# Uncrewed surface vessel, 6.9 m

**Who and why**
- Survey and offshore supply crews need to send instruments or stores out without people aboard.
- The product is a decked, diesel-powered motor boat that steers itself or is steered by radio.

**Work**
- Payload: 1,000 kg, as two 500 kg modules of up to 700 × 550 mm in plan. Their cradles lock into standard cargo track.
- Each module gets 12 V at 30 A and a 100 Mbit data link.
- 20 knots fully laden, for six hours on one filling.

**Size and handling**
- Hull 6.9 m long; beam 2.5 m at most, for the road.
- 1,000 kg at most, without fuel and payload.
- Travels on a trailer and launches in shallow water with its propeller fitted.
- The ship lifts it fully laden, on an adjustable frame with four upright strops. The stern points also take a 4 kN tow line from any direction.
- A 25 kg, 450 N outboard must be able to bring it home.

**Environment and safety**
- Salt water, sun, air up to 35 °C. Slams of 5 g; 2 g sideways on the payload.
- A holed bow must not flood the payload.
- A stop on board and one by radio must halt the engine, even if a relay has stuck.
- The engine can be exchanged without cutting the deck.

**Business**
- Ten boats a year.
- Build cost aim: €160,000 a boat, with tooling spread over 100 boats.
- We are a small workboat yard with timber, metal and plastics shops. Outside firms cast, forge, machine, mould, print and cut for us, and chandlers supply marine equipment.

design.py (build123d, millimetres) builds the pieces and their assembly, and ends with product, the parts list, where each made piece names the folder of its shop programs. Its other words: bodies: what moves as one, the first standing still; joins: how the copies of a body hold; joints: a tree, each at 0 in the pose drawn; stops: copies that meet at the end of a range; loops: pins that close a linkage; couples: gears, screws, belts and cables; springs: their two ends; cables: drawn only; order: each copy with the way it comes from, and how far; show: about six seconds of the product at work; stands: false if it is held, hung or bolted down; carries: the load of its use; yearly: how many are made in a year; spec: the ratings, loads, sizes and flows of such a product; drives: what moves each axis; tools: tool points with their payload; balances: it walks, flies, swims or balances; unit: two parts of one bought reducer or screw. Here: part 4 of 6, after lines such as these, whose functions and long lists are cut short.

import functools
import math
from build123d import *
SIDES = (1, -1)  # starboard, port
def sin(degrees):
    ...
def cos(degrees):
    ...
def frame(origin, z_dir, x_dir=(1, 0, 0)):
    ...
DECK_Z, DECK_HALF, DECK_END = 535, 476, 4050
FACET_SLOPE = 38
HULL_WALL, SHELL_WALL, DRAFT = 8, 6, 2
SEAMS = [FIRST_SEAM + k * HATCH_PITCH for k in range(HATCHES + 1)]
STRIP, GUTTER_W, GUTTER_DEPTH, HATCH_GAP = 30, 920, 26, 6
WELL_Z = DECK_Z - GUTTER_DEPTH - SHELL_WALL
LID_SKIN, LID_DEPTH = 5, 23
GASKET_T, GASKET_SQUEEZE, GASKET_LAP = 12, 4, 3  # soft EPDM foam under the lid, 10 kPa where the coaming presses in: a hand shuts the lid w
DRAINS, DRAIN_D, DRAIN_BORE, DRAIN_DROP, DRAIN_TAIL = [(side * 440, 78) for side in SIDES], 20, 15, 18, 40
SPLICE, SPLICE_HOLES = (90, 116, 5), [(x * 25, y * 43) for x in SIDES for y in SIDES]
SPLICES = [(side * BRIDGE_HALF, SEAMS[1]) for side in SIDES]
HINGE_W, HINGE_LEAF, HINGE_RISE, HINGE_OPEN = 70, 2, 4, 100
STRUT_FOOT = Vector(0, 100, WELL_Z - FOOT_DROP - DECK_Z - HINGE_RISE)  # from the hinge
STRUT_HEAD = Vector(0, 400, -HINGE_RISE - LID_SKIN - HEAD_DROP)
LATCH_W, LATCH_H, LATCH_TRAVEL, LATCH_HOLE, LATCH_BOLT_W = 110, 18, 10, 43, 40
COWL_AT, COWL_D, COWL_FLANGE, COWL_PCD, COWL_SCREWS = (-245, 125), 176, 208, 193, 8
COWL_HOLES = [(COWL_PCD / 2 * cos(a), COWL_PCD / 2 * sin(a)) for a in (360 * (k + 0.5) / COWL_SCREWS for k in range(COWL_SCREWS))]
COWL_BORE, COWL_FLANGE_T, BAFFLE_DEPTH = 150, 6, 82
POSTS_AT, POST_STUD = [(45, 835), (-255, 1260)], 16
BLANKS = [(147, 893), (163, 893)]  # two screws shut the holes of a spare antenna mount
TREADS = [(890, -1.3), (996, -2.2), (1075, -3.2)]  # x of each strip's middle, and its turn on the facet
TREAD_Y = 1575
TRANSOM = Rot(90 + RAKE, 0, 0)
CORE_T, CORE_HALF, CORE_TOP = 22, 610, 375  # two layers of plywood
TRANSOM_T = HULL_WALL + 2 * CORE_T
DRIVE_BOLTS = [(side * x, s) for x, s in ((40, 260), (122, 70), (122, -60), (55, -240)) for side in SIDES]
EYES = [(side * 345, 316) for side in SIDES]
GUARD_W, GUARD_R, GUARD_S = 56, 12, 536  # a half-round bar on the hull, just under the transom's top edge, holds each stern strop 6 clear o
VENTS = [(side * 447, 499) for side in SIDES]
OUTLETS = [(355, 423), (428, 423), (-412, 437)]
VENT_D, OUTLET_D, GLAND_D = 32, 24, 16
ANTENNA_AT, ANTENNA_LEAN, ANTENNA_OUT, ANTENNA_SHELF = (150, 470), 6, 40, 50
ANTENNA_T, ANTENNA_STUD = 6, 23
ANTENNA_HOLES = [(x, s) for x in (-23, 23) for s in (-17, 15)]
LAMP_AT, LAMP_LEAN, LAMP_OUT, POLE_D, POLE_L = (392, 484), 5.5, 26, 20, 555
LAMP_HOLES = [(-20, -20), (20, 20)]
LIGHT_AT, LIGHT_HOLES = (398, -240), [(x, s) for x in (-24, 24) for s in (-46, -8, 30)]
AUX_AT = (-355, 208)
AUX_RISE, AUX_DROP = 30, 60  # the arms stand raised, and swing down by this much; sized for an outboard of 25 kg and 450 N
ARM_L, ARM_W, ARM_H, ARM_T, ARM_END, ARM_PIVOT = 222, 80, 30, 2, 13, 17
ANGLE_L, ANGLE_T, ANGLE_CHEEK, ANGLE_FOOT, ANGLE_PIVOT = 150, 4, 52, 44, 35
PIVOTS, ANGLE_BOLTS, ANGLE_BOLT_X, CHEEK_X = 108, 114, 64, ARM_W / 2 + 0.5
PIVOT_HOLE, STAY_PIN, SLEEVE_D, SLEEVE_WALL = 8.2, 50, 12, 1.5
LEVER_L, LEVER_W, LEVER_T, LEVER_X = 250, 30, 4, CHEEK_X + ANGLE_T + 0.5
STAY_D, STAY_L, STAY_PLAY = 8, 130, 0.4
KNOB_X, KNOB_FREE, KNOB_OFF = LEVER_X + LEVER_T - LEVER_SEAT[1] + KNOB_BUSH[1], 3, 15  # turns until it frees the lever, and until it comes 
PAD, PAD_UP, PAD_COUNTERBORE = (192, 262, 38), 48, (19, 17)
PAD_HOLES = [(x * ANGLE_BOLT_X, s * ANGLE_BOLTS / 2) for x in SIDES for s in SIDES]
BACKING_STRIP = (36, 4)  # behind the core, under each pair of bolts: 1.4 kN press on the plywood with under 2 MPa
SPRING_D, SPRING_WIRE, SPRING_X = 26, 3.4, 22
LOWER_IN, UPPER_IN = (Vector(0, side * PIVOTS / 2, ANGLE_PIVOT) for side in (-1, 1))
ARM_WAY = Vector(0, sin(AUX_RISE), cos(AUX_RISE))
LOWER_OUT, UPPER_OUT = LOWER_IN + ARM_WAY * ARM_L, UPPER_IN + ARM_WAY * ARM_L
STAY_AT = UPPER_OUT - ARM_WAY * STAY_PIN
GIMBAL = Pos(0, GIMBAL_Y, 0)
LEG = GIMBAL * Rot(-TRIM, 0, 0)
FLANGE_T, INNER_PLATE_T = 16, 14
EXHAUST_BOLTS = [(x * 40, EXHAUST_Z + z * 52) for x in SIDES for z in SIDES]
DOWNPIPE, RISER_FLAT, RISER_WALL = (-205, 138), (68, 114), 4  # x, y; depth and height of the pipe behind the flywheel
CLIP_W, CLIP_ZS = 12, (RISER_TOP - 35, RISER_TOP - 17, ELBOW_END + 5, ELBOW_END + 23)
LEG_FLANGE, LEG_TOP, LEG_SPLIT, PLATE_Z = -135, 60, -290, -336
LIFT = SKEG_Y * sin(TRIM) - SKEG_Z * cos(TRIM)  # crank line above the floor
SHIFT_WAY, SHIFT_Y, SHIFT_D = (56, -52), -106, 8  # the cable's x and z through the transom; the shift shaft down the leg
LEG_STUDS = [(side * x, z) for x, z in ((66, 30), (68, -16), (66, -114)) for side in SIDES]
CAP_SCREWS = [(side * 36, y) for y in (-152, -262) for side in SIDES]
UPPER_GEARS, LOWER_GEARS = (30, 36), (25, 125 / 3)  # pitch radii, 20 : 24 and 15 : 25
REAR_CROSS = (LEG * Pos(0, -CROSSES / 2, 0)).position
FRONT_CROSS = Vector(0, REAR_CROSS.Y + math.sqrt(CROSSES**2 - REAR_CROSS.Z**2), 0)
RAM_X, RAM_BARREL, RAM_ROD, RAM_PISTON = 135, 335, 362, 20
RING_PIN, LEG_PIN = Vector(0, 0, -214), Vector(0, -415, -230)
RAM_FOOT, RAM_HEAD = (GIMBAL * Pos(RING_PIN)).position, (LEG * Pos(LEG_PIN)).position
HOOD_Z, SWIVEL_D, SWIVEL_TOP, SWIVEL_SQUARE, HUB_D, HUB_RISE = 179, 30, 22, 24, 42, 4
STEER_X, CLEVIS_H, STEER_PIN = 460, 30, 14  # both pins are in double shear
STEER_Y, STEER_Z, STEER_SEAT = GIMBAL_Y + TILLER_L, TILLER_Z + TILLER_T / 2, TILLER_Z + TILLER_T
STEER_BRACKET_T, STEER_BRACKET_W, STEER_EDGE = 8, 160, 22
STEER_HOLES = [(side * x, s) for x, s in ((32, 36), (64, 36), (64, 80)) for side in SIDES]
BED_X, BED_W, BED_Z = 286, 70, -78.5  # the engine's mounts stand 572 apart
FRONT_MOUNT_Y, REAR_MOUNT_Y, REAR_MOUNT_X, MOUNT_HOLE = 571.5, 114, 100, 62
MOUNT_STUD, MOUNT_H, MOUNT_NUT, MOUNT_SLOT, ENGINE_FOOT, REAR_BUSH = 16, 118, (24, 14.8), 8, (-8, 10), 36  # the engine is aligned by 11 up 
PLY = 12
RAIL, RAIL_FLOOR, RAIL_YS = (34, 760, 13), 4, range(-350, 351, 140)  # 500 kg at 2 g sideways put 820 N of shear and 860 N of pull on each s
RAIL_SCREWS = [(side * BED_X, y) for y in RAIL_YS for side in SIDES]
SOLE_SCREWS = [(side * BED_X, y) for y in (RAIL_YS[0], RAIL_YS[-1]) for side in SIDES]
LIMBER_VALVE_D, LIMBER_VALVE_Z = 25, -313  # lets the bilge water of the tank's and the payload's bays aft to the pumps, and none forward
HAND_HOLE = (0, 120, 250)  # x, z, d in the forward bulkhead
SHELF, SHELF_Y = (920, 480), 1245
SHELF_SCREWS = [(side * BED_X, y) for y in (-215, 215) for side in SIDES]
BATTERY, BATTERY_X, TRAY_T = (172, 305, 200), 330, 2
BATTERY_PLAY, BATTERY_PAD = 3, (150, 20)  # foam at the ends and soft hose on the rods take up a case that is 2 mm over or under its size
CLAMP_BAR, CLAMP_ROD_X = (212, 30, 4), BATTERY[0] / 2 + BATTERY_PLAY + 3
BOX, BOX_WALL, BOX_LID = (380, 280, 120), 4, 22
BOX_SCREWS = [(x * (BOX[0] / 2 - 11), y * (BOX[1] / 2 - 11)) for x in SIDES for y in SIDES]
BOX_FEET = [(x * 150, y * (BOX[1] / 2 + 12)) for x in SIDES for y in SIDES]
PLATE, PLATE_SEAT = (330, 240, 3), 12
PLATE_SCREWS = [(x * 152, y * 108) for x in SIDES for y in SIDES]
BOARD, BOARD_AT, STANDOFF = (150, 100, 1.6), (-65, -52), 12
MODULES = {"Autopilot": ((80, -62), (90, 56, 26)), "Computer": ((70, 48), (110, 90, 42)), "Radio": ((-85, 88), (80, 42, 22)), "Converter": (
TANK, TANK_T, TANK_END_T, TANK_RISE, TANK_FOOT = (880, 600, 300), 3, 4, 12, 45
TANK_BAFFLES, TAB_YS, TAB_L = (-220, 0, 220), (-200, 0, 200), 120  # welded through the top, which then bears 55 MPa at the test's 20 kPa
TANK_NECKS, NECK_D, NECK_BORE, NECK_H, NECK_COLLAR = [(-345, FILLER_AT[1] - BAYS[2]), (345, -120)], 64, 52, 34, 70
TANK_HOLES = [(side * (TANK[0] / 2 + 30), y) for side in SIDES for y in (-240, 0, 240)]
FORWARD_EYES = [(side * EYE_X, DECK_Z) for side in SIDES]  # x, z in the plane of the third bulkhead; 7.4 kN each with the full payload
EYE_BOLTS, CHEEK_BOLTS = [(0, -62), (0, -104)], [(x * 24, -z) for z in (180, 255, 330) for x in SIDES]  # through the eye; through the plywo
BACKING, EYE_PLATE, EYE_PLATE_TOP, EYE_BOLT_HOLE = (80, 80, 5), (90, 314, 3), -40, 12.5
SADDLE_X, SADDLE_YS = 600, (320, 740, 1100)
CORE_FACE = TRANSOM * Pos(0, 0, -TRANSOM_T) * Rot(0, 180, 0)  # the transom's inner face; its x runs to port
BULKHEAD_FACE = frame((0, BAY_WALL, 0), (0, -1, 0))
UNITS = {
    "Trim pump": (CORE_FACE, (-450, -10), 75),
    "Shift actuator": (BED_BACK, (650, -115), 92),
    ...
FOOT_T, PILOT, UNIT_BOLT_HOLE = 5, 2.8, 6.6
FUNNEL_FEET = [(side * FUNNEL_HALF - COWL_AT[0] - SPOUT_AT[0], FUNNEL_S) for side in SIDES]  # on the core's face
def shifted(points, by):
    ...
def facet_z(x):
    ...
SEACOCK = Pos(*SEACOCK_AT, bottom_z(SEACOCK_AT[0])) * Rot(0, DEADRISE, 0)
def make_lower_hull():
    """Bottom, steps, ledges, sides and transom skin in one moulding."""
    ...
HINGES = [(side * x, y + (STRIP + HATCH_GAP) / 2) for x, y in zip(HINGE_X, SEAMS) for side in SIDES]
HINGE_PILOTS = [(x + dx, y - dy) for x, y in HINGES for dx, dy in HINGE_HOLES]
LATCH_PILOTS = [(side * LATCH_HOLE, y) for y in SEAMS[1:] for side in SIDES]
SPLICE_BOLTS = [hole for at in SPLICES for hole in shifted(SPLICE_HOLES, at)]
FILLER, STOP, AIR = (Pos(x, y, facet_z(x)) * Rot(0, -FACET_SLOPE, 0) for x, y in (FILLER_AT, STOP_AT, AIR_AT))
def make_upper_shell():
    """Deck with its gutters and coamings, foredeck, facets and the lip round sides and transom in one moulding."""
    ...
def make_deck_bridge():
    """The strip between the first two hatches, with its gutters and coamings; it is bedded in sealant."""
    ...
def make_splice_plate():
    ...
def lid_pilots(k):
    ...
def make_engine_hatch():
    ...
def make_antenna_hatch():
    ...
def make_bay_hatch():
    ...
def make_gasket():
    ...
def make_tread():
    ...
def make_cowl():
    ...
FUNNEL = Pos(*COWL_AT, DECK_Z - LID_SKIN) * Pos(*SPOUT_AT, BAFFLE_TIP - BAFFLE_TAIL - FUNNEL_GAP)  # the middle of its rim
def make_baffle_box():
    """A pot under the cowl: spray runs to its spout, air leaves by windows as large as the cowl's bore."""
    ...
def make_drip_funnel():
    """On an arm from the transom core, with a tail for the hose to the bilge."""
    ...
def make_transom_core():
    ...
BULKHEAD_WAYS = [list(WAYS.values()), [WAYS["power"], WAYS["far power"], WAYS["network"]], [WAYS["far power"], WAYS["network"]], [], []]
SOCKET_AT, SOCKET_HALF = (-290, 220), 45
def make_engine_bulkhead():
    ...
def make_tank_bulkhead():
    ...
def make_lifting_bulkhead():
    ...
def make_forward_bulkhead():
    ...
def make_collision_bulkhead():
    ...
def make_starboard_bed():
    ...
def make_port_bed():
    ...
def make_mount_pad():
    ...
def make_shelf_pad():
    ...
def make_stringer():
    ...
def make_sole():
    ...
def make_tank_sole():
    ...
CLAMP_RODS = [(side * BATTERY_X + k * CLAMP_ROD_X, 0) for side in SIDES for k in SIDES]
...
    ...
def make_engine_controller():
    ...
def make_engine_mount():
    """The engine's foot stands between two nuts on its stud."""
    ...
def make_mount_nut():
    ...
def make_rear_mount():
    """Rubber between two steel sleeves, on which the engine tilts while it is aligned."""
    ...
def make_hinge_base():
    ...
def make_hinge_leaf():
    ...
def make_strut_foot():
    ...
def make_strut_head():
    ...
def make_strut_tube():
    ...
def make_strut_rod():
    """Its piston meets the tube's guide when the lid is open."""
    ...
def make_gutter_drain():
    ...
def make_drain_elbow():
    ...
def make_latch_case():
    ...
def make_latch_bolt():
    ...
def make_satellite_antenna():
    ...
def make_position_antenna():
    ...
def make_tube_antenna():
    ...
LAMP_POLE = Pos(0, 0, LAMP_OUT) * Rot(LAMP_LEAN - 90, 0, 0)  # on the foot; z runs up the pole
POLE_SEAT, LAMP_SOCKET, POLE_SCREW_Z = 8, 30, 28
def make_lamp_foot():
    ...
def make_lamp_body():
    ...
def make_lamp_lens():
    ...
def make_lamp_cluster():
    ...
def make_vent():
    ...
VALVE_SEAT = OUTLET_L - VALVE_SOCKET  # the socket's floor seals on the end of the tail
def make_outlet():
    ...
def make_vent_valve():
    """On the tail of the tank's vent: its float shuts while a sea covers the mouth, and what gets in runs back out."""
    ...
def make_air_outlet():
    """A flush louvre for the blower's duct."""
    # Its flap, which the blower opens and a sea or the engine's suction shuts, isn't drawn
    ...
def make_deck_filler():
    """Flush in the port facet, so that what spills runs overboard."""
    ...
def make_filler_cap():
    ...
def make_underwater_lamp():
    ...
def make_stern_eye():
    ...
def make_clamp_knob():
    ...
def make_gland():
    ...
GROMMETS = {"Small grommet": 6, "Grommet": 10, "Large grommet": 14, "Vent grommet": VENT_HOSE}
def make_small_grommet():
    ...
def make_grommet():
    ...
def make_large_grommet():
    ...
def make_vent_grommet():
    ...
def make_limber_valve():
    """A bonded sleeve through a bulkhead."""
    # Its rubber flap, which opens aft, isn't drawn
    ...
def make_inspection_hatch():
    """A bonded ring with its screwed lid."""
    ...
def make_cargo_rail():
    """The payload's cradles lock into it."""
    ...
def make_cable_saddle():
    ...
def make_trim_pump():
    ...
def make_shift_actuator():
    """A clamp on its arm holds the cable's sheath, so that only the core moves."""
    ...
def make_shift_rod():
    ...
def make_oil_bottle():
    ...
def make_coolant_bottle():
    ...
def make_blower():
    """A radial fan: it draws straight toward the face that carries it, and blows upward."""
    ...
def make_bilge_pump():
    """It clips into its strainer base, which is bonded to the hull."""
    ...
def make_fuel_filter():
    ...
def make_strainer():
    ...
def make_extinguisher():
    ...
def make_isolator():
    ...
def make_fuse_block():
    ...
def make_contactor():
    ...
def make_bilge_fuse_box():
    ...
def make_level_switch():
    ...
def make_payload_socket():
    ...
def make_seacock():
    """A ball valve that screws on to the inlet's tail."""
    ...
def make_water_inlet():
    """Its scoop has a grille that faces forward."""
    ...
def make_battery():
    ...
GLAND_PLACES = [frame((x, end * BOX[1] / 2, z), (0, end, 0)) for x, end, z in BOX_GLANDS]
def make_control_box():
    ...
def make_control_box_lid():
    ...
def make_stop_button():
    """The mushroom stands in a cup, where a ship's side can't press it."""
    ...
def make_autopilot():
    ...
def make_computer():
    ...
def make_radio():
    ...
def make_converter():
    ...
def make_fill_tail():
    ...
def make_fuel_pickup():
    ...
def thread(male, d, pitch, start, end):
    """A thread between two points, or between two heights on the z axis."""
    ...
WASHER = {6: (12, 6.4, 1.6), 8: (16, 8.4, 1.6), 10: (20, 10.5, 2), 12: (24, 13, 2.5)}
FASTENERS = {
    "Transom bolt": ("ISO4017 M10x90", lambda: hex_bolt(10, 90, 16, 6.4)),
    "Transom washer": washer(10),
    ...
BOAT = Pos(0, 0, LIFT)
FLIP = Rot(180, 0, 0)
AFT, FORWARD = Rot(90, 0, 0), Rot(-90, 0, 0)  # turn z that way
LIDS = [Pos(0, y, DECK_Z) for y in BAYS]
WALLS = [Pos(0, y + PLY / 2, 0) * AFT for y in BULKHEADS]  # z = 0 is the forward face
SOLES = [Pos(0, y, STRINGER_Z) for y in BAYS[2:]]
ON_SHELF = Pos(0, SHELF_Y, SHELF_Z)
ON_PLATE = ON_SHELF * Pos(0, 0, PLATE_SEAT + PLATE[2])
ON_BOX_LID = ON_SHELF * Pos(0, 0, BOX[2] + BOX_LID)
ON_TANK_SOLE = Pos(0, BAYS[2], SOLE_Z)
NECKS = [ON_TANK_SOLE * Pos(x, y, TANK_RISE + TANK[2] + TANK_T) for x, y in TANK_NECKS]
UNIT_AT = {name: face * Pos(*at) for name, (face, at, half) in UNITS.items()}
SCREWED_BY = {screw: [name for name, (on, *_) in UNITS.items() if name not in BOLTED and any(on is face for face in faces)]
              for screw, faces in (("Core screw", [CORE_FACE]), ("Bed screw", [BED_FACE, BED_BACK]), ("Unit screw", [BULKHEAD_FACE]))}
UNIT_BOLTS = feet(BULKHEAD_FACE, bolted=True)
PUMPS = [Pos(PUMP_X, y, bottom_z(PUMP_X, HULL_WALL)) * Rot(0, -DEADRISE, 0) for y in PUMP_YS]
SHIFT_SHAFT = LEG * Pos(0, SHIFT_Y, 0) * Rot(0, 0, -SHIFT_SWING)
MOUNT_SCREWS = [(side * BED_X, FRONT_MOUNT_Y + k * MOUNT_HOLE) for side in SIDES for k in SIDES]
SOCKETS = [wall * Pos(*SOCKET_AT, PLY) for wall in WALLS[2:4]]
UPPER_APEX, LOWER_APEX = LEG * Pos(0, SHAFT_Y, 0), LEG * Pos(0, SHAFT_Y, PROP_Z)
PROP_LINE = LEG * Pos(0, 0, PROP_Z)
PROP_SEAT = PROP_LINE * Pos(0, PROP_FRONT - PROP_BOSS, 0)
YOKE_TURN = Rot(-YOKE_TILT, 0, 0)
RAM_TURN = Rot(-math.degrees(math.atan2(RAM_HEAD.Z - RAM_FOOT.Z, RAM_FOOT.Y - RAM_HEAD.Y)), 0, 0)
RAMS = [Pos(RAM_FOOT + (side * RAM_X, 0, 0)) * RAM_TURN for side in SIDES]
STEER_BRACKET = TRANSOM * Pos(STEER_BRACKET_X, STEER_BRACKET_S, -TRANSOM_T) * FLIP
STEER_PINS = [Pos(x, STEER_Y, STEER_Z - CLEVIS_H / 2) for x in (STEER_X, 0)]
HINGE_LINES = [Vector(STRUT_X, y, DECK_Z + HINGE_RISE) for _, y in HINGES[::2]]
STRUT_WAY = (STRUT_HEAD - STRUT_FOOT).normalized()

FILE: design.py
STRUT_TURN = Rot(STRUT_WAY.get_angle(Vector(0, 1, 0)), 0, 0)
AUX = TRANSOM * Pos(*AUX_AT)
CARRIER = AUX * Pos(ARM_WAY * ARM_L + (0, 0, 2 * ANGLE_PIVOT))  # z = 0 is the pad's forward face
ARM_UP = Vector(0, cos(AUX_RISE), -sin(AUX_RISE))
LEVER_WAY = (STAY_AT - LOWER_OUT).normalized()
GRIP_AT = LOWER_OUT + LEVER_WAY * LEVER_L
SPRING_WAY = (LOWER_OUT - UPPER_IN).normalized()
SPRING_HOOK = SPRING_WAY * SLEEVE_D / 2
ANTENNA_FOOT = TRANSOM * Pos(*ANTENNA_AT)
ANTENNA = ANTENNA_FOOT * leg_frame(BENT["Antenna foot"], 1) * Pos(0, ANTENNA_OUT, 0) * FLIP
LAMP_FOOT = TRANSOM * Pos(*LAMP_AT)
LAMP_HEAD = LAMP_FOOT * LAMP_POLE * Pos(0, 0, POLE_SEAT + POLE_L)
CHEEK_OUT = CHEEK_X + ANGLE_T
VENT_VALVE = TRANSOM * Pos(*OUTLETS[2], -VALVE_SEAT) * FLIP


def spread(place, points, z=0, turn=Location()):
    return [place * Pos(x, y, z) * turn for x, y in points]


def across(place, point, x):
    """On the pin through that point, x from the middle, with z pointing outward."""
    return place * frame(point + Vector(x, 0, 0), (x, 0, 0), (0, 0, 1))


def under_facet(side, x, y):
    return Pos(side * x, y, facet_z(x) - SHELL_WALL / cos(FACET_SLOPE)) * Rot(0, 180 + side * FACET_SLOPE, 0)


TRIM_PINS = [(GIMBAL, RING_PIN), (LEG, LEG_PIN)]
FOOT_HOLES = shifted(ANTENNA_HOLES, ANTENNA_AT), shifted(LAMP_HOLES, LAMP_AT)
EYE_HOLES = [hole for at in FORWARD_EYES for hole in shifted(EYE_BOLTS + CHEEK_BOLTS, at)]
PLACES = {
    "Transom core": [TRANSOM * Pos(0, 0, -HULL_WALL - k * CORE_T) for k in (1, 2)],
    "Stringer": [sole * Rot(0, 0, turn) * Pos(BED_X, 0, 0) for sole in SOLES for turn in (0, 180)],
    "Sole": SOLES[1:],
    "Sole screw": spread(SOLES[0], SOLE_SCREWS, PLY),
    "Cargo rail": [sole * Pos(side * BED_X, 0, PLY) for sole in SOLES[1:] for side in SIDES],
    "Rail screw": [place for sole in SOLES[1:] for place in spread(sole, RAIL_SCREWS, PLY + RAIL_FLOOR)],
    "Limber valve": [wall * Pos(0, LIMBER_VALVE_Z) for wall in WALLS[:3]],
    "Splice plate": spread(Location(), SPLICES, WELL_Z - SPLICE[2]),
    "Splice screw": spread(Location(), SPLICE_BOLTS, DECK_Z - GUTTER_DEPTH),
    "Splice nut": spread(Location(), SPLICE_BOLTS, WELL_Z - SPLICE[2], FLIP),
    "Gutter drain": spread(Location(), DRAINS, DECK_Z - GUTTER_DEPTH),
    "Drain elbow": spread(Location(), DRAINS, WELL_Z),
    "Facet nut": [place * Pos(0, 0, -SHELL_WALL) * FLIP for place in (FILLER, STOP)],
    "Shelf screw": spread(ON_SHELF, SHELF_SCREWS),
    **{name: [wall * Pos(x, z) for wall, ways in zip(WALLS, BULKHEAD_WAYS) for x, z, d in ways if d == bore] for name, bore in GROMMETS.items()},
    "Cable saddle": [under_facet(side, SADDLE_X, y) for side in SIDES for y in SADDLE_YS],
    "Tread": [Pos(x, TREAD_Y, facet_z(x)) * Rot(0, FACET_SLOPE, 0) * Rot(0, 0, -turn) for x, turn in TREADS],
    "Bay hatch": LIDS[2:],
    "Gasket": [lid * Pos(0, 0, -LID_SKIN - GASKET_T) for lid in LIDS],
    "Hinge base": spread(Location(), HINGES, DECK_Z + HINGE_RISE),
    "Hinge leaf": spread(Location(), HINGES, DECK_Z + HINGE_RISE),
    "Hinge screw": spread(Location(), HINGE_PILOTS, DECK_Z + HINGE_LEAF) + [place for k, lid in enumerate(LIDS) for place in spread(lid, lid_pilots(k), HINGE_LEAF)],
    "Strut foot": [Pos(hinge + STRUT_FOOT) for hinge in HINGE_LINES],
    "Strut rod": [Pos(hinge + STRUT_FOOT) * STRUT_TURN for hinge in HINGE_LINES],
    "Strut tube": [Pos(hinge + STRUT_HEAD) * STRUT_TURN for hinge in HINGE_LINES],
    "Strut head": [Pos(hinge + STRUT_HEAD) for hinge in HINGE_LINES],
    "Latch case": [Pos(0, y, DECK_Z) for y in SEAMS[1:]],
    "Latch bolt": [Pos(0, y, DECK_Z) for y in SEAMS[1:]],
    "Latch screw": spread(Location(), LATCH_PILOTS, DECK_Z + 6 - LATCH_H),
    "Cowl screw": spread(Pos(*COWL_AT, DECK_Z), COWL_HOLES, -LID_SKIN - 4, FLIP),
    "Cowl nut": [Pos(*COWL_AT, DECK_Z + COWL_FLANGE_T) * Pos(x, y) * Rot(0, 0, math.degrees(math.atan2(y, x)) + 30) for x, y in COWL_HOLES],
    "Gland": [*[ON_SHELF * place for place in GLAND_PLACES], ANTENNA_FOOT],
    "Gland nut": [*[ON_SHELF * place * Pos(0, 0, -BOX_WALL) * FLIP for place in GLAND_PLACES], ANTENNA_FOOT * Pos(0, 0, -HULL_WALL) * FLIP,
                  *spread(Location(), POSTS_AT, DECK_Z - LID_SKIN, FLIP)],
    "Blanking screw": spread(Location(), BLANKS, DECK_Z),
    "Blanking nut": spread(Location(), BLANKS, DECK_Z - LID_SKIN, FLIP),
    "Hinge pin": [GIMBAL, GIMBAL * Rot(0, 0, 180)],
    "Trim sender": [GIMBAL, GIMBAL * Rot(0, 0, 180)],
    "Leg stud": [LEG * Pos(x, LEG_FLANGE - 12, z) * AFT for x, z in LEG_STUDS],
    "Cap screw": spread(LEG, CAP_SCREWS, LEG_TOP + 9),
    "Gearcase bolt": spread(LEG, SPLIT_BOLTS, LEG_SPLIT - 6, FLIP),
    "Oil plug": [LEG * Pos(47, *at) * Rot(0, 90, 0) for at in PLUGS_AT],
    "Shift seal": [LEG * Pos(0, SHIFT_Y, z - SHIFT_SEAL[1]) for z in (LEVER_FLOOR, LEG_SPLIT)],
    "Joint cross": [Pos(at) * YOKE_TURN for at in (FRONT_CROSS, REAR_CROSS)],
    "Pinion bearing": [LEG * Pos(0, y, 0) * AFT for y in (-80, -118)],
    "Shaft bearing": [UPPER_APEX * Pos(0, 0, z) for z in (42, LEG_SPLIT - 14)],
    "Trim pin": [place * Pos(at) for place, at in TRIM_PINS],
    "Trim cylinder": RAMS,
    "Cylinder anode": [ram * RAM_END for ram in RAMS],
    "Anode screw": [place for ram in RAMS for place in spread(ram * RAM_END, ANODE_SCREWS, 12)],
    "Trim rod": [Pos(RAM_HEAD + (side * RAM_X, 0, 0)) * RAM_TURN for side in SIDES],
    "Trim bush": [across(LEG, LEG_PIN, side * (RAM_X - 20)) for side in SIDES],
    "Trim washer": [across(place, at, side * (RAM_X + 20.3)) for place, at in TRIM_PINS for side in SIDES],
    "Trim nut": [across(place, at, side * (RAM_X + 22.8)) for place, at in TRIM_PINS for side in SIDES],
    "Transom washer": spread(TRANSOM, DRIVE_BOLTS, -TRANSOM_T - INNER_PLATE_T, FLIP),
    "Transom bolt": spread(TRANSOM, DRIVE_BOLTS, -TRANSOM_T - INNER_PLATE_T - 2, FLIP),
    "Engine mount": [Pos(side * BED_X, FRONT_MOUNT_Y, BED_Z) for side in SIDES],
    "Mount nut": [Pos(side * BED_X, FRONT_MOUNT_Y, z) for side in SIDES for z in (ENGINE_FOOT[0] - MOUNT_NUT[1], ENGINE_FOOT[1])],
    "Mount washer": spread(Location(), MOUNT_SCREWS, BED_Z + 5),
    "Mount screw": spread(Location(), MOUNT_SCREWS, BED_Z + 5 + WASHER[8][2]),
    "Rear mount": [Pos(side * REAR_MOUNT_X, REAR_MOUNT_Y, 20) for side in SIDES],
    "Exhaust bolt": [Pos(x, EXHAUST_SEAT, z) * FORWARD for x, z in EXHAUST_BOLTS],
    "Exhaust clip": [Pos(*DOWNPIPE, z) * Rot(0, 0, 30 * (k % 2) - 45) for k, z in enumerate(CLIP_ZS)],
    "Rear mount bolt": [Pos(side * REAR_MOUNT_X, REAR_MOUNT_Y, 50) for side in SIDES],
    "Steering screw": [STEER_BRACKET * Pos(x, -s, STEER_BRACKET_T) for x, s in STEER_HOLES],
    "Steering pin": STEER_PINS,
    "Steering washer": [pin * FLIP for pin in STEER_PINS],
    "Steering nut": [pin * FLIP * Pos(0, 0, WASHER[10][2]) for pin in STEER_PINS],
    "Bilge pump": PUMPS,
    "Funnel screw": spread(CORE_FACE, FUNNEL_FEET, FOOT_T),
    "Unit bolt": spread(BULKHEAD_FACE, UNIT_BOLTS, FOOT_T),
    "Unit washer": spread(BULKHEAD_FACE, UNIT_BOLTS, -PLY, FLIP),
    "Unit nut": spread(BULKHEAD_FACE, UNIT_BOLTS, -PLY - WASHER[6][2], FLIP),
    "Isolator": [UNIT_AT["Start isolator"], UNIT_AT["Service isolator"]],
    **{screw: [UNIT_AT[name] * Pos(side * UNITS[name][2], 0, FOOT_T) for name in names for side in SIDES] for screw, names in SCREWED_BY.items()},
    "Payload socket": SOCKETS,
    "Socket screw": [socket * Pos(side * SOCKET_HALF, 0, FOOT_T) for socket in SOCKETS for side in SIDES],
    "Tank end": [ON_TANK_SOLE * Rot(0, 0, turn) * Pos(TANK[0] / 2, 0, 0) * Rot(0, 0, 90) for turn in (0, 180)],
    "Tank neck": NECKS,
    "Tank baffle": [ON_TANK_SOLE * frame((x - TANK_T / 2, 0, TANK_RISE + TANK_T), (1, 0, 0), (0, 1, 0)) for x in TANK_BAFFLES],
    "Tank bearer": [ON_TANK_SOLE * Pos(side * BED_X, 0, 0) for side in SIDES],
    "Tank bolt": spread(ON_TANK_SOLE, TANK_HOLES, TANK_END_T),
    "Tank washer": spread(ON_TANK_SOLE, TANK_HOLES, -PLY, FLIP),
    "Tank nut": spread(ON_TANK_SOLE, TANK_HOLES, -PLY - 1.6, FLIP),
    "Battery tray": [ON_SHELF * Pos(side * BATTERY_X, 0, 0) for side in SIDES],
    "Battery": [ON_SHELF * Pos(side * BATTERY_X, 0, TRAY_T) for side in SIDES],
    "Battery pad": [ON_SHELF * frame((side * BATTERY_X, end * BATTERY[1] / 2, TRAY_T + 6 + BATTERY_PAD[1] / 2), (0, end, 0)) for side in SIDES for end in SIDES],
    "Rod sleeve": spread(ON_SHELF, CLAMP_RODS, TRAY_T),
    "Clamp bar": [ON_SHELF * Pos(side * BATTERY_X, 0, TRAY_T + BATTERY[2]) for side in SIDES],
    "Battery rod": spread(ON_SHELF, CLAMP_RODS, BATTERY[2] + 16),
    "Battery washer": spread(ON_SHELF, CLAMP_RODS, -PLY, FLIP),
    "Battery nut": spread(ON_SHELF, CLAMP_RODS, -PLY - 1.6, FLIP) + spread(ON_SHELF, CLAMP_RODS, TRAY_T + BATTERY[2] + CLAMP_BAR[2]),
    "Box foot screw": spread(ON_SHELF, BOX_FEET, FOOT_T - 1),
    "Plate screw": spread(ON_PLATE, PLATE_SCREWS),
    "Module screw": spread(ON_PLATE, MODULE_SCREWS, 2),
    "Standoff": spread(ON_PLATE, STANDOFFS, -PLATE[2]),
    "Board screw": spread(ON_PLATE, STANDOFFS, STANDOFF - PLATE[2] + BOARD[2]),
    "Lid screw": spread(ON_BOX_LID, BOX_SCREWS),
    "Vent": spread(TRANSOM, VENTS),
    "Vent nut": spread(TRANSOM, VENTS, -HULL_WALL, FLIP),
    "Outlet": spread(TRANSOM, OUTLETS),
    "Outlet nut": spread(TRANSOM, OUTLETS, -HULL_WALL, FLIP),
    "Light screw": spread(TRANSOM * Pos(*LIGHT_AT), LIGHT_HOLES, 18),
    "Stern eye": spread(TRANSOM, EYES),
    "Chafe guard": spread(TRANSOM, [(x, GUARD_S) for x, _ in EYES]),
    "Backing plate": spread(TRANSOM, EYES, -TRANSOM_T, FLIP),
    "Eye nut": spread(TRANSOM, EYES, -TRANSOM_T - BACKING[2], FLIP),
    "Eye plate": spread(WALLS[2], FORWARD_EYES, PLY) + spread(WALLS[2], FORWARD_EYES, -EYE_PLATE[2]),
    "Forward eye": spread(WALLS[2], FORWARD_EYES),
    "Forward eye bolt": spread(WALLS[2], EYE_HOLES, PLY + EYE_PLATE[2]),
    "Forward eye nut": spread(WALLS[2], EYE_HOLES, -EYE_PLATE[2], FLIP),
    "Foot screw": spread(TRANSOM, FOOT_HOLES[0], ANTENNA_T) + spread(TRANSOM, FOOT_HOLES[1], 5),
    "Foot nut": spread(TRANSOM, FOOT_HOLES[0] + FOOT_HOLES[1], -HULL_WALL, FLIP),
    "Bracket angle": [base * Rot(0, 0, turn) * Pos(CHEEK_X, 0, 0) * Rot(0, 0, 90) for base in (AUX, CARRIER * Rot(0, 180, 0)) for turn in (0, 180)],
    "Bracket arm": [AUX * frame(inner + ARM_WAY * ARM_L / 2 - up * ARM_PIVOT, up, ARM_WAY) for inner, up in ((UPPER_IN, -ARM_UP), (LOWER_IN, ARM_UP))],
    "Bracket lever": [AUX * frame(LOWER_OUT + (side * LEVER_X, 0, 0), (side, 0, 0), LEVER_WAY) for side in SIDES],
    "Bracket spring": [AUX * frame(UPPER_IN + SPRING_HOOK + (side * SPRING_X, 0, 0), SPRING_WAY) for side in SIDES],
    "Pivot sleeve": [AUX * frame(at - (CHEEK_X, 0, 0), (1, 0, 0), (0, 0, 1)) for at in (UPPER_IN, LOWER_IN, UPPER_OUT, LOWER_OUT)],
    "Stay spacer": [across(AUX, STAY_AT, side * ARM_W / 2) for side in SIDES],
    "Stay nut": [across(AUX, STAY_AT, side * (ARM_W / 2 - ARM_T)) * FLIP for side in SIDES],
    "Clamp knob": [across(AUX, STAY_AT, side * KNOB_X) for side in SIDES],

    "Grip screw": [across(AUX, GRIP_AT, side * (LEVER_X + LEVER_T)) for side in SIDES],
    "Pivot bolt": [across(AUX, at, CHEEK_OUT) for at in (UPPER_IN, LOWER_IN, UPPER_OUT)],
    "Pivot nut": [*[across(AUX, at, -CHEEK_OUT) for at in (UPPER_IN, LOWER_IN, UPPER_OUT)], across(AUX, LOWER_OUT, -LEVER_X - LEVER_T - 0.2)],
    "Bracket bolt": spread(AUX, PAD_HOLES, ANGLE_T),
    "Backing strip": [AUX * Pos(side * ANGLE_BOLT_X, 0, -TRANSOM_T) * FLIP for side in SIDES],
    "Bracket washer": spread(AUX, PAD_HOLES, -TRANSOM_T - BACKING_STRIP[1], FLIP),
    "Bracket nut": spread(AUX, PAD_HOLES, -TRANSOM_T - BACKING_STRIP[1] - WASHER[6][2], FLIP),
    "Pad washer": spread(CARRIER, PAD_HOLES, PAD[2] - PAD_COUNTERBORE[1]),
    "Pad screw": spread(CARRIER, PAD_HOLES, PAD[2] - PAD_COUNTERBORE[1] + WASHER[6][2]),
    "Pad nut": spread(CARRIER, PAD_HOLES, -ANGLE_T, FLIP),
}


def copies(name, piece=None):
    shape = FASTENERS[name][1]() if piece is None else piece
    return [BOAT * place * shape for place in PLACES[name]]


def fastener(name):
    return FASTENERS[name][1]()


if __name__ == "__main__":
    assembly = Compound(children=[
        BOAT * make_lower_hull(),  # Lower hull-1
        BOAT * make_upper_shell(),  # Upper shell-1
        BOAT * make_deck_bridge(),  # Deck bridge-1
        *copies("Splice plate", make_splice_plate()),  # Splice plate
        *copies("Splice screw"),  # Splice screw
        *copies("Splice nut"),  # Splice nut
        *copies("Transom core", make_transom_core()),  # Transom core
        BOAT * Pos(BED_X, 0, BED_Z) * make_starboard_bed(),  # Starboard bed-1
        BOAT * Pos(-BED_X, 0, BED_Z) * make_port_bed(),  # Port bed-1
        BOAT * Pos(-BED_X, FRONT_MOUNT_Y, BED_Z - PLY) * make_mount_pad(),  # Mount pad-1
        BOAT * Pos(-BED_X, SHELF_Y, BED_Z - PLY) * make_shelf_pad(),  # Shelf pad-1
        BOAT * WALLS[0] * make_engine_bulkhead(),  # Engine bulkhead-1
        BOAT * WALLS[1] * make_tank_bulkhead(),  # Tank bulkhead-1
        BOAT * WALLS[2] * make_lifting_bulkhead(),  # Lifting bulkhead-1
        BOAT * WALLS[3] * make_forward_bulkhead(),  # Forward bulkhead-1
        BOAT * WALLS[4] * make_collision_bulkhead(),  # Collision bulkhead-1
        *copies("Stringer", make_stringer()),  # Stringer
        BOAT * SOLES[0] * make_tank_sole(),  # Tank sole-1
        *copies("Sole", make_sole()),  # Sole
        *copies("Sole screw"),  # Sole screw
        *copies("Cargo rail", make_cargo_rail()),  # Cargo rail
        *copies("Rail screw"),  # Rail screw
        BOAT * Pos(0, SHELF_Y, BED_Z) * make_shelf(),  # Shelf-1
        *copies("Shelf screw"),  # Shelf screw
        *copies("Small grommet", make_small_grommet()),  # Small grommet
        *copies("Grommet", make_grommet()),  # Grommet
        *copies("Large grommet", make_large_grommet()),  # Large grommet
        *copies("Vent grommet", make_vent_grommet()),  # Vent grommet
        *copies("Limber valve", make_limber_valve()),  # Limber valve
        BOAT * WALLS[3] * Pos(*HAND_HOLE[:2]) * make_inspection_hatch(),  # Inspection hatch-1
        *copies("Cable saddle", make_cable_saddle()),  # Cable saddle
        *copies("Tread", make_tread()),  # Tread
        BOAT * LIDS[0] * make_engine_hatch(),  # Engine hatch-1
        BOAT * LIDS[1] * make_antenna_hatch(),  # Antenna hatch-1
        *copies("Bay hatch", make_bay_hatch()),  # Bay hatch
        *copies("Gasket", make_gasket()),  # Gasket
        *copies("Hinge base", make_hinge_base()),  # Hinge base
        *copies("Hinge leaf", make_hinge_leaf()),  # Hinge leaf
        *copies("Hinge screw"),  # Hinge screw
        *copies("Strut foot", make_strut_foot()),  # Strut foot
        *copies("Strut rod", make_strut_rod()),  # Strut rod
        *copies("Strut tube", make_strut_tube()),  # Strut tube
        *copies("Strut head", make_strut_head()),  # Strut head
        *copies("Gutter drain", make_gutter_drain()),  # Gutter drain
        *copies("Drain elbow", make_drain_elbow()),  # Drain elbow
        *copies("Latch case", make_latch_case()),  # Latch case
        *copies("Latch bolt", make_latch_bolt()),  # Latch bolt
        *copies("Latch screw"),  # Latch screw
        BOAT * Pos(*COWL_AT, DECK_Z) * make_cowl(),  # Cowl-1
        BOAT * Pos(*COWL_AT, DECK_Z - LID_SKIN) * make_baffle_box(),  # Baffle box-1
        *copies("Cowl screw"),  # Cowl screw
        *copies("Cowl nut"),  # Cowl nut
        BOAT * FUNNEL * make_drip_funnel(),  # Drip funnel-1
        *copies("Funnel screw"),  # Funnel screw
        BOAT * AIR * make_air_outlet(),  # Air outlet-1
        BOAT * Pos(*POSTS_AT[0], DECK_Z) * make_satellite_antenna(),  # Satellite antenna-1
        BOAT * Pos(*POSTS_AT[1], DECK_Z) * make_position_antenna(),  # Position antenna-1
        *copies("Blanking screw"),  # Blanking screw
        *copies("Blanking nut"),  # Blanking nut
        *copies("Gland", make_gland()),  # Gland
        *copies("Gland nut"),  # Gland nut
        BOAT * make_gimbal_housing(),  # Gimbal housing-1
        BOAT * make_transom_seal(),  # Transom seal-1
        BOAT * GIMBAL * Pos(0, 0, HOOD_Z) * make_swivel_seal(),  # Swivel seal-1
        BOAT * make_exhaust_seal(),  # Exhaust seal-1
        BOAT * make_exhaust_pipe(),  # Exhaust pipe-1
        *copies("Exhaust bolt"),  # Exhaust bolt
        BOAT * Pos(*DOWNPIPE) * make_exhaust_sleeve(),  # Exhaust sleeve-1
        *copies("Exhaust clip", make_exhaust_clip()),  # Exhaust clip
        BOAT * Pos(SHIFT_WAY[0], 0, SHIFT_WAY[1]) * make_shift_bellows(),  # Shift bellows-1
        BOAT * NIPPLE * make_grease_nipple(),  # Grease nipple-1
        BOAT * Pos(0, -12, 0) * AFT * make_gimbal_bearing(),  # Gimbal bearing-1
        BOAT * make_joint_bellows_front(),  # Joint bellows front-1
        BOAT * make_joint_bellows_rear(),  # Joint bellows rear-1
        BOAT * make_exhaust_bellows_front(),  # Exhaust bellows front-1
        BOAT * make_exhaust_bellows_rear(),  # Exhaust bellows rear-1
        BOAT * make_inner_plate(),  # Inner plate-1
        *copies("Transom washer"),  # Transom washer
        *copies("Transom bolt"),  # Transom bolt
        BOAT * GIMBAL * make_gimbal_ring(),  # Gimbal ring-1
        BOAT * GIMBAL * make_swivel_shaft(),  # Swivel shaft-1
        BOAT * GIMBAL * make_lower_pin(),  # Lower pin-1
        BOAT * GIMBAL * make_tiller(),  # Tiller-1
        *copies("Hinge pin", make_hinge_pin()),  # Hinge pin
        *copies("Trim sender", make_trim_sender()),  # Trim sender
        BOAT * LEG * make_bell_housing(),  # Bell housing-1
        BOAT * LEG * make_upper_housing(),  # Upper housing-1
        BOAT * LEG * make_top_cap(),  # Top cap-1
        BOAT * LEG * make_gearcase(),  # Gearcase-1
        BOAT * LEG * Pos(0, ANODE_Y, PLATE_Z - 6) * make_leg_anode(),  # Leg anode-1
        BOAT * PROP_LINE * make_bearing_carrier(),  # Bearing carrier-1
        BOAT * UPPER_APEX * Pos(0, 0, LEG_SPLIT) * make_water_pump(),  # Water pump-1
        *copies("Leg stud", make_leg_stud()),  # Leg stud
        *copies("Cap screw", make_cap_screw()),  # Cap screw
        *copies("Gearcase bolt", make_gearcase_bolt()),  # Gearcase bolt
        *copies("Oil plug", make_oil_plug()),  # Oil plug
        BOAT * Pos(FRONT_CROSS) * make_input_shaft(),  # Input shaft-1
        *copies("Joint cross", make_joint_cross()),  # Joint cross
        BOAT * Pos(FRONT_CROSS) * YOKE_TURN * make_centre_yoke(),  # Centre yoke-1
        BOAT * LEG * make_pinion_shaft(),  # Pinion shaft-1
        *copies("Pinion bearing", make_pinion_bearing()),  # Pinion bearing
        BOAT * UPPER_APEX * FORWARD * make_upper_pinion(),  # Upper pinion-1
        BOAT * UPPER_APEX * FLIP * make_upper_gear(),  # Upper gear-1
        BOAT * UPPER_APEX * make_vertical_shaft(),  # Vertical shaft-1
        *copies("Shaft bearing", make_shaft_bearing()),  # Shaft bearing
        BOAT * UPPER_APEX * Pos(0, 0, -61) * make_gear_bearing(),  # Gear bearing-1
        BOAT * UPPER_APEX * Pos(0, 0, NEEDLE_Z) * make_needle_bearing(),  # Needle bearing-1
        BOAT * LOWER_APEX * make_lower_pinion(),  # Lower pinion-1
        BOAT * LOWER_APEX * AFT * make_ahead_gear(),  # Ahead gear-1
        BOAT * LOWER_APEX * FORWARD * make_astern_gear(),  # Astern gear-1
        BOAT * LOWER_APEX * Pos(0, -0.7 * LOWER_GEARS[0], 0) * FORWARD * make_dog_clutch(),  # Dog clutch-1
        BOAT * PROP_LINE * make_shift_spool(),  # Shift spool-1
        BOAT * SHIFT_SHAFT * make_shift_shaft(),  # Shift shaft-1
        *copies("Shift seal", make_shift_seal()),  # Shift seal
        BOAT * PROP_LINE * make_propeller_shaft(),  # Propeller shaft-1
        BOAT * PROP_LINE * Pos(0, -124, 0) * AFT * make_nose_bearing(),  # Nose bearing-1
        BOAT * PROP_LINE * Pos(0, -213, 0) * AFT * make_carrier_bearing(),  # Carrier bearing-1
        BOAT * PROP_LINE * Pos(0, -234, 0) * AFT * make_shaft_seal(),  # Shaft seal-1
        BOAT * PROP_LINE * Pos(0, PROP_FRONT, 0) * make_propeller(),  # Propeller-1
        BOAT * PROP_SEAT * make_spline_washer(),  # Spline washer-1
        BOAT * PROP_SEAT * Pos(0, -8, 0) * AFT * make_tab_washer(),  # Tab washer-1
        BOAT * PROP_SEAT * Pos(0, -10, 0) * AFT * fastener("Propeller nut"),  # Propeller nut-1
        *copies("Trim pin", make_trim_pin()),  # Trim pin
        *copies("Trim cylinder", make_trim_cylinder()),  # Trim cylinder
        *copies("Cylinder anode", make_cylinder_anode()),  # Cylinder anode
        *copies("Anode screw"),  # Anode screw
        *copies("Trim rod", make_trim_rod()),  # Trim rod
        *copies("Trim bush", make_trim_bush()),  # Trim bush
        *copies("Trim washer"),  # Trim washer
        *copies("Trim nut"),  # Trim nut
        BOAT * make_engine_block(),  # Engine block-1
        BOAT * make_crankshaft(),  # Crankshaft-1
        BOAT * make_engine_cover(),  # Engine cover-1
        BOAT * make_belt_guard(),  # Belt guard-1
        BOAT * make_turbocharger(),  # Turbocharger-1
        BOAT * make_heat_exchanger(),  # Heat exchanger-1
        BOAT * make_sea_water_pump(),  # Sea water pump-1
        BOAT * make_alternator(),  # Alternator-1
        BOAT * make_starter(),  # Starter-1
        BOAT * make_engine_controller(),  # Engine controller-1
        *copies("Engine mount", make_engine_mount()),  # Engine mount
        *copies("Mount nut", make_mount_nut()),  # Mount nut
        *copies("Rear mount", make_rear_mount()),  # Rear mount
        *copies("Mount washer"),  # Mount washer
        *copies("Mount screw"),  # Mount screw
        *copies("Rear mount bolt"),  # Rear mount bolt
        BOAT * STEER_BRACKET * make_steering_bracket(),  # Steering bracket-1
        *copies("Steering screw"),  # Steering screw
        BOAT * Pos(STEER_X, STEER_Y, STEER_Z) * make_steering_actuator(),  # Steering actuator-1
        BOAT * Pos(0, STEER_Y, STEER_Z) * make_steering_rod(),  # Steering rod-1
        *copies("Steering pin", make_steering_pin()),  # Steering pin
        *copies("Steering washer"),  # Steering washer
        *copies("Steering nut"),  # Steering nut
        BOAT * UNIT_AT["Trim pump"] * make_trim_pump(),  # Trim pump-1
        BOAT * UNIT_AT["Shift actuator"] * make_shift_actuator(),  # Shift actuator-1
        BOAT * UNIT_AT["Shift actuator"] * make_shift_rod(),  # Shift rod-1
        BOAT * UNIT_AT["Oil bottle"] * make_oil_bottle(),  # Oil bottle-1
        BOAT * UNIT_AT["Blower"] * make_blower(),  # Blower-1
        *copies("Bilge pump", make_bilge_pump()),  # Bilge pump
        BOAT * UNIT_AT["Level switch"] * make_level_switch(),  # Level switch-1
        BOAT * UNIT_AT["Bilge fuse box"] * make_bilge_fuse_box(),  # Bilge fuse box-1
        *copies("Isolator", make_isolator()),  # Isolator
        BOAT * UNIT_AT["Fuse block"] * make_fuse_block(),  # Fuse block-1
        BOAT * UNIT_AT["Contactor"] * make_contactor(),  # Contactor-1
        BOAT * UNIT_AT["Extinguisher"] * make_extinguisher(),  # Extinguisher-1
        BOAT * UNIT_AT["Fuel filter"] * make_fuel_filter(),  # Fuel filter-1
        BOAT * UNIT_AT["Strainer"] * make_strainer(),  # Strainer-1
        BOAT * UNIT_AT["Coolant bottle"] * make_coolant_bottle(),  # Coolant bottle-1
        *copies("Core screw"),  # Core screw
        *copies("Bed screw"),  # Bed screw
        *copies("Unit screw"),  # Unit screw
        *copies("Unit bolt"),  # Unit bolt
        *copies("Unit washer"),  # Unit washer
        *copies("Unit nut"),  # Unit nut
        *copies("Payload socket", make_payload_socket()),  # Payload socket
        *copies("Socket screw"),  # Socket screw
        BOAT * SEACOCK * FLIP * make_water_inlet(),  # Water inlet-1
        BOAT * SEACOCK * Pos(0, 0, HULL_WALL) * Rot(0, 0, 180) * make_seacock(),  # Seacock-1
        BOAT * ON_TANK_SOLE * Pos(0, 0, TANK_RISE) * make_tank_body(),  # Tank body-1
        *copies("Tank end", make_tank_end()),  # Tank end
        *copies("Tank baffle", make_tank_baffle()),  # Tank baffle
        BOAT * ON_TANK_SOLE * Pos(0, 0, TANK_RISE + TANK[2]) * make_tank_top(),  # Tank top-1
        *copies("Tank neck", make_tank_neck()),  # Tank neck
        BOAT * NECKS[0] * Pos(0, 0, NECK_H) * make_fill_tail(),  # Fill tail-1
        BOAT * FILLER * make_deck_filler(),  # Deck filler-1
        BOAT * FILLER * make_filler_cap(),  # Filler cap-1
        BOAT * NECKS[1] * Pos(0, 0, NECK_H) * make_fuel_pickup(),  # Fuel pickup-1
        *copies("Tank bearer", make_tank_bearer()),  # Tank bearer
        *copies("Tank bolt"),  # Tank bolt
        *copies("Tank washer"),  # Tank washer
        *copies("Tank nut"),  # Tank nut
        *copies("Battery tray", make_battery_tray()),  # Battery tray
        *copies("Battery pad", make_battery_pad()),  # Battery pad
        *copies("Rod sleeve", make_rod_sleeve()),  # Rod sleeve
        *copies("Battery", make_battery()),  # Battery
        *copies("Clamp bar", make_clamp_bar()),  # Clamp bar
        *copies("Battery rod"),  # Battery rod
        *copies("Battery washer"),  # Battery washer
        *copies("Battery nut"),  # Battery nut
        BOAT * ON_SHELF * make_control_box(),  # Control box-1
        *copies("Box foot screw"),  # Box foot screw
        BOAT * ON_SHELF * Pos(0, 0, PLATE_SEAT) * make_mounting_plate(),  # Mounting plate-1
        *copies("Plate screw"),  # Plate screw
        *copies("Standoff"),  # Standoff
        BOAT * ON_PLATE * Pos(*BOARD_AT, STANDOFF - PLATE[2]) * make_relay_board(),  # Relay board-1
        *copies("Board screw"),  # Board screw
        BOAT * ON_PLATE * Pos(*MODULES["Autopilot"][0]) * make_autopilot(),  # Autopilot-1
        BOAT * ON_PLATE * Pos(*MODULES["Computer"][0]) * make_computer(),  # Computer-1
        BOAT * ON_PLATE * Pos(*MODULES["Radio"][0]) * make_radio(),  # Radio-1
        BOAT * ON_PLATE * Pos(*MODULES["Converter"][0]) * make_converter(),  # Converter-1
        *copies("Module screw"),  # Module screw
        BOAT * ON_SHELF * Pos(0, 0, BOX[2]) * make_control_box_lid(),  # Control box lid-1
        BOAT * STOP * make_stop_button(),  # Stop button-1
        *copies("Facet nut"),  # Facet nut
        *copies("Lid screw"),  # Lid screw
        *copies("Vent", make_vent()),  # Vent
        *copies("Vent nut"),  # Vent nut
        *copies("Outlet", make_outlet()),  # Outlet
        *copies("Outlet nut"),  # Outlet nut
        BOAT * VENT_VALVE * make_vent_valve(),  # Vent valve-1
        BOAT * TRANSOM * Pos(*LIGHT_AT) * make_underwater_lamp(),  # Underwater lamp-1
        *copies("Light screw"),  # Light screw
        *copies("Stern eye", make_stern_eye()),  # Stern eye
        *copies("Chafe guard", make_chafe_guard()),  # Chafe guard
        *copies("Forward eye", make_forward_eye()),  # Forward eye
        *copies("Backing plate", make_backing_plate()),  # Backing plate
        *copies("Eye nut"),  # Eye nut
        *copies("Eye plate", make_eye_plate()),  # Eye plate
        *copies("Forward eye bolt"),  # Forward eye bolt
        *copies("Forward eye nut"),  # Forward eye nut
        BOAT * ANTENNA_FOOT * make_antenna_foot(),  # Antenna foot-1
        BOAT * ANTENNA * make_tube_antenna(),  # Tube antenna-1
        BOAT * ANTENNA * Pos(0, 0, -ANTENNA_T) * FLIP * fastener("Antenna nut"),  # Antenna nut-1
        BOAT * LAMP_FOOT * make_lamp_foot(),  # Lamp foot-1
        BOAT * LAMP_FOOT * LAMP_POLE * Pos(0, 0, POLE_SEAT) * make_lamp_pole(),  # Lamp pole-1
        BOAT * LAMP_FOOT * LAMP_POLE * Pos(0, -POLE_D / 2 - 6, POLE_SCREW_Z) * AFT * fastener("Pole screw"),  # Pole screw-1
        BOAT * LAMP_HEAD * make_lamp_body(),  # Lamp body-1
        BOAT * LAMP_HEAD * make_lamp_cluster(),  # Lamp cluster-1
        BOAT * LAMP_HEAD * make_lamp_lens(),  # Lamp lens-1
        *copies("Foot screw"),  # Foot screw
        *copies("Foot nut"),  # Foot nut
        *copies("Bracket angle", make_bracket_angle()),  # Bracket angle
        *copies("Bracket arm", make_bracket_arm()),  # Bracket arm
        *copies("Pivot sleeve", make_pivot_sleeve()),  # Pivot sleeve
        *copies("Bracket lever", make_bracket_lever()),  # Bracket lever
        *copies("Bracket spring", make_bracket_spring()),  # Bracket spring
        BOAT * AUX * frame(GRIP_AT, (1, 0, 0), (0, 0, 1)) * make_lever_grip(),  # Lever grip-1
        *copies("Grip screw"),  # Grip screw
        BOAT * across(AUX, STAY_AT, STAY_L / 2) * fastener("Stay rod"),  # Stay rod-1
        *copies("Stay spacer", make_stay_spacer()),  # Stay spacer
        *copies("Stay nut"),  # Stay nut
        *copies("Clamp knob", make_clamp_knob()),  # Clamp knob
        *copies("Pivot bolt"),  # Pivot bolt
        BOAT * across(AUX, LOWER_OUT, LEVER_X + LEVER_T + 0.2) * fastener("Lever bolt"),  # Lever bolt-1
        *copies("Pivot nut"),  # Pivot nut
        *copies("Bracket bolt"),  # Bracket bolt
        *copies("Backing strip", make_backing_strip()),  # Backing strip
        *copies("Bracket washer"),  # Bracket washer
        *copies("Bracket nut"),  # Bracket nut
        BOAT * CARRIER * make_motor_pad(),  # Motor pad-1
        *copies("Pad washer"),  # Pad washer
        *copies("Pad screw"),  # Pad screw
        *copies("Pad nut"),  # Pad nut
    ])


# ================================================================ the product
def each(name, *numbers):
    """The names of a piece's copies: all, or those with the given numbers."""
    return [f"{name}-{k}" for k in numbers or range(1, len(PLACES.get(name, [None])) + 1)]


def every(*names):
    return [copy for name in names for copy in each(name)]


def point(place, x=0, y=0, z=0):
    """A point of that frame, in the boat's."""
    return (place * Pos(x, y, z)).position


def way(place, x=0, y=0, z=1):
    return point(place, x, y, z) - point(place)


def world(p):
    return list(Vector(p) + (0, 0, LIFT))


def made(name, material, finish):
    return {name: {"folder": name.lower().replace(" ", "_"), "material": material, "finish": finish}}


def bought(what, material, finish, grams, *threads):
    return {"bought": what, "material": material, "finish": finish, "grams": grams, **({"threads": list(threads)} if threads else {})}


LAMINATE = "bakelite"
SHAFT_STEEL = "stainless steel 420"
BLUE, BLACK, GLOSS, STEEL, GREY = "#16418f plastic", "black plastic", "black paint", "stainless steel", "dark grey paint"
STAINLESS, ALLOY, SHEET_ALLOY, GEAR_STEEL = "stainless steel 316", "aluminium A356", "aluminium 5052-H32", "case-hardening steel 16MnCr5"
DRIVE = "sterndrive with transom assembly and bevel gearbox 2:1"
ENGINE = "water-cooled marine diesel motor 2.0 l 110 kW with 12 V starter 2 kW and alternator 150 A"
RAM, STEERING = "hydraulic trim cylinder, bore 44, 200 bar", "steering actuator 12 V 400 W, 6 kN, self-locking screw, encoder, CAN"
SHIFT, LAMP = "shift actuator 12 V 30 W, 400 N, stroke 45, position feedback, with cable clamp", "all-round lamp 12 V 3 W"
HINGE, LATCH = "butt hinge 70 mm with stop lug", "flush slide latch with detent"
STRUT = "gas spring 8/18, 200 N, 480 long, stroke 200, with two ball brackets for bonding"
M16 = thread(True, GLAND_D, 1.5, 0, -18)
DRIVE_PARTS = {  # material, finish, grams
    "Gimbal housing": (ALLOY, GLOSS, 10000), "Gimbal ring": (ALLOY, GLOSS, 4600), "Bell housing": (ALLOY, GLOSS, 3900), "Upper housing": (ALLOY, GLOSS, 11500),
    "Top cap": (ALLOY, GLOSS, 650), "Gearcase": (ALLOY, GLOSS, 11500), "Bearing carrier": (ALLOY, "aluminium", 320), "Leg anode": ("zinc", "zinc", 340),
    "Swivel shaft": (SHAFT_STEEL, STEEL, 450), "Lower pin": (STAINLESS, STEEL, 100), "Tiller": ("alloy steel 42CrMo4", GLOSS, 780), "Hinge pin": (STAINLESS, STEEL, 100),
    "Trim sender": ("PA6", "dark grey plastic", 60), "Trim pin": (STAINLESS, STEEL, 800), "Water pump": ("PA6", BLACK, 250), "Leg stud": (STAINLESS, STEEL, 45),
    "Cap screw": (STAINLESS, "blackened steel", 15), "Gearcase bolt": (STAINLESS, STEEL, 25), "Oil plug": (STAINLESS, STEEL, 14), "Grease nipple": (STAINLESS, STEEL, 5),
    **{f"{name} bellows {half}": ("rubber", "black rubber", 120) for name in ("Joint", "Exhaust") for half in ("front", "rear")}, "Shaft seal": ("rubber NBR", "black rubber", 25),
    "Input shaft": (GEAR_STEEL, "steel", 1150), "Joint cross": (GEAR_STEEL, "steel", 200), "Centre yoke": (GEAR_STEEL, "steel", 480), "Pinion shaft": (GEAR_STEEL, "steel", 680),
    "Upper pinion": (GEAR_STEEL, "steel", 230), "Upper gear": (GEAR_STEEL, "steel", 560), "Lower pinion": (GEAR_STEEL, "steel", 200), "Ahead gear": (GEAR_STEEL, "steel", 620),
    "Astern gear": (GEAR_STEEL, "steel", 520), "Dog clutch": (GEAR_STEEL, "steel", 140), "Shift spool": (GEAR_STEEL, "steel", 105),
    "Shift shaft": (STAINLESS, STEEL, 230), "Shift seal": ("rubber NBR", "black rubber", 2),
    "Vertical shaft": (SHAFT_STEEL, STEEL, 1750), "Propeller shaft": (SHAFT_STEEL, STEEL, 1250),
    "Transom seal": ("rubber NBR", "black rubber", 35), "Swivel seal": ("rubber NBR", "black rubber", 6), "Shift bellows": ("rubber", "black rubber", 11),
    "Exhaust seal": ("rubber FKM", "black rubber", 7),
    **{name: ("bearing steel 100Cr6", "steel", grams) for name, grams in (("Gimbal bearing", 340), ("Pinion bearing", 230), ("Shaft bearing", 120), ("Gear bearing", 170),
                                                                          ("Needle bearing", 110), ("Nose bearing", 390), ("Carrier bearing", 140))},
}

ENGINE_PARTS = {  # 250 kg in all
    "Engine block": ("cast iron", "grey paint", 160000), "Crankshaft": ("alloy steel 42CrMo4", "steel", 34000), "Engine cover": ("PA6-GF30", BLACK, 9000),
    "Belt guard": ("PA6-GF30", BLACK, 2500), "Turbocharger": ("cast iron", "steel", 15000), "Heat exchanger": ("brass CC754S", "brass", 12000),
    "Alternator": (ALLOY, "aluminium", 6000), "Starter": ("mild steel S235", GLOSS, 4000), "Engine controller": (ALLOY, "aluminium", 1500), "Engine mount": ("mild steel S235", GLOSS, 1500),
    "Sea water pump": ("phosphor bronze", "bronze", 3000), "Mount nut": ("mild steel S235", "zinc steel", 34), "Rear mount": ("mild steel S235", GLOSS, 120),
}
BULKHEAD_NAMES = ["Engine bulkhead", "Tank bulkhead", "Lifting bulkhead", "Forward bulkhead", "Collision bulkhead"]
MADE = [
    (["Lower hull", "Upper shell", "Deck bridge", "Engine hatch", "Antenna hatch", "Bay hatch"], LAMINATE, BLUE),
    (["Transom core", *BULKHEAD_NAMES, "Sole", "Tank sole", "Shelf"], "plywood", "light grey paint"),
    (["Starboard bed", "Port bed"], "plywood", "light grey paint"), (["Stringer"], "spruce", "light grey paint"),
    (["Gasket", "Battery pad"], "foam", "black rubber"), (["Tank bearer"], "rubber CR", "black rubber"),
    (["Tread"], "rubber EPDM", "dark grey rubber"), (["Cowl", "Baffle box", "Drip funnel"], "ASA", BLACK), (["Motor pad"], "HDPE", "white plastic"),
    (["Bracket angle", "Bracket arm", "Bracket lever", "Lever grip", "Stay spacer", "Antenna foot", "Lamp pole", "Steering bracket", "Backing plate"], STAINLESS, STEEL),
    (["Forward eye", "Eye plate", "Splice plate", "Backing strip", "Chafe guard"], STAINLESS, STEEL),
    (["Bracket spring"], "stainless steel 304", STEEL), (["Pivot sleeve", "Steering pin"], "phosphor bronze", "bronze"),
    (["Tank body", "Tank end", "Tank top", "Tank baffle", "Battery tray", "Clamp bar", "Mounting plate"], SHEET_ALLOY, "aluminium"),
    (["Tank neck"], "aluminium 6061-T6", "aluminium"), (["Relay board"], "FR4", "green plastic"),
    (["Mount pad", "Shelf pad"], "plywood", "light grey paint"),
]
PIECES = {
    **{key: entry for names, material, finish in MADE for name in names for key, entry in made(name, material, finish).items()},
    **{name: bought(DRIVE, *part) for name, part in DRIVE_PARTS.items()},
    **{name: bought(ENGINE, *part) for name, part in ENGINE_PARTS.items()},
    **{name: {"bought": what, "finish": STEEL, **({"threads": threads} if threads else {})} for name, (what, shape, *threads) in FASTENERS.items()},  # the metal ones are A4 stainless
    "Inner plate": bought("inner transom plate of the sterndrive", ALLOY, GLOSS, 4400, *[thread(False, 12, 1.75, *[(side * REAR_MOUNT_X, REAR_MOUNT_Y, z) for z in (20, -5)]) for side in SIDES]),
    "Exhaust pipe": bought("cast exhaust pipe for the transom assembly, 90 mm bore, with water shutter", ALLOY, GLOSS, 1900),
    "Exhaust sleeve": bought("wet exhaust hump hose 100 x 100", "rubber EPDM", "black rubber", 250),
    "Exhaust clip": {**bought("worm drive hose clip 100 to 120, band 12 x 0.8", STAINLESS, STEEL, 40), "flexible": True},
    "Propeller": bought("propeller 16.5 x 19 inch, three blades, left-hand", STAINLESS, "chrome", 6500),
    "Spline washer": bought("propeller spline washer", "phosphor bronze", "bronze", 160),
    "Tab washer": bought("propeller tab washer", STAINLESS, STEEL, 25),
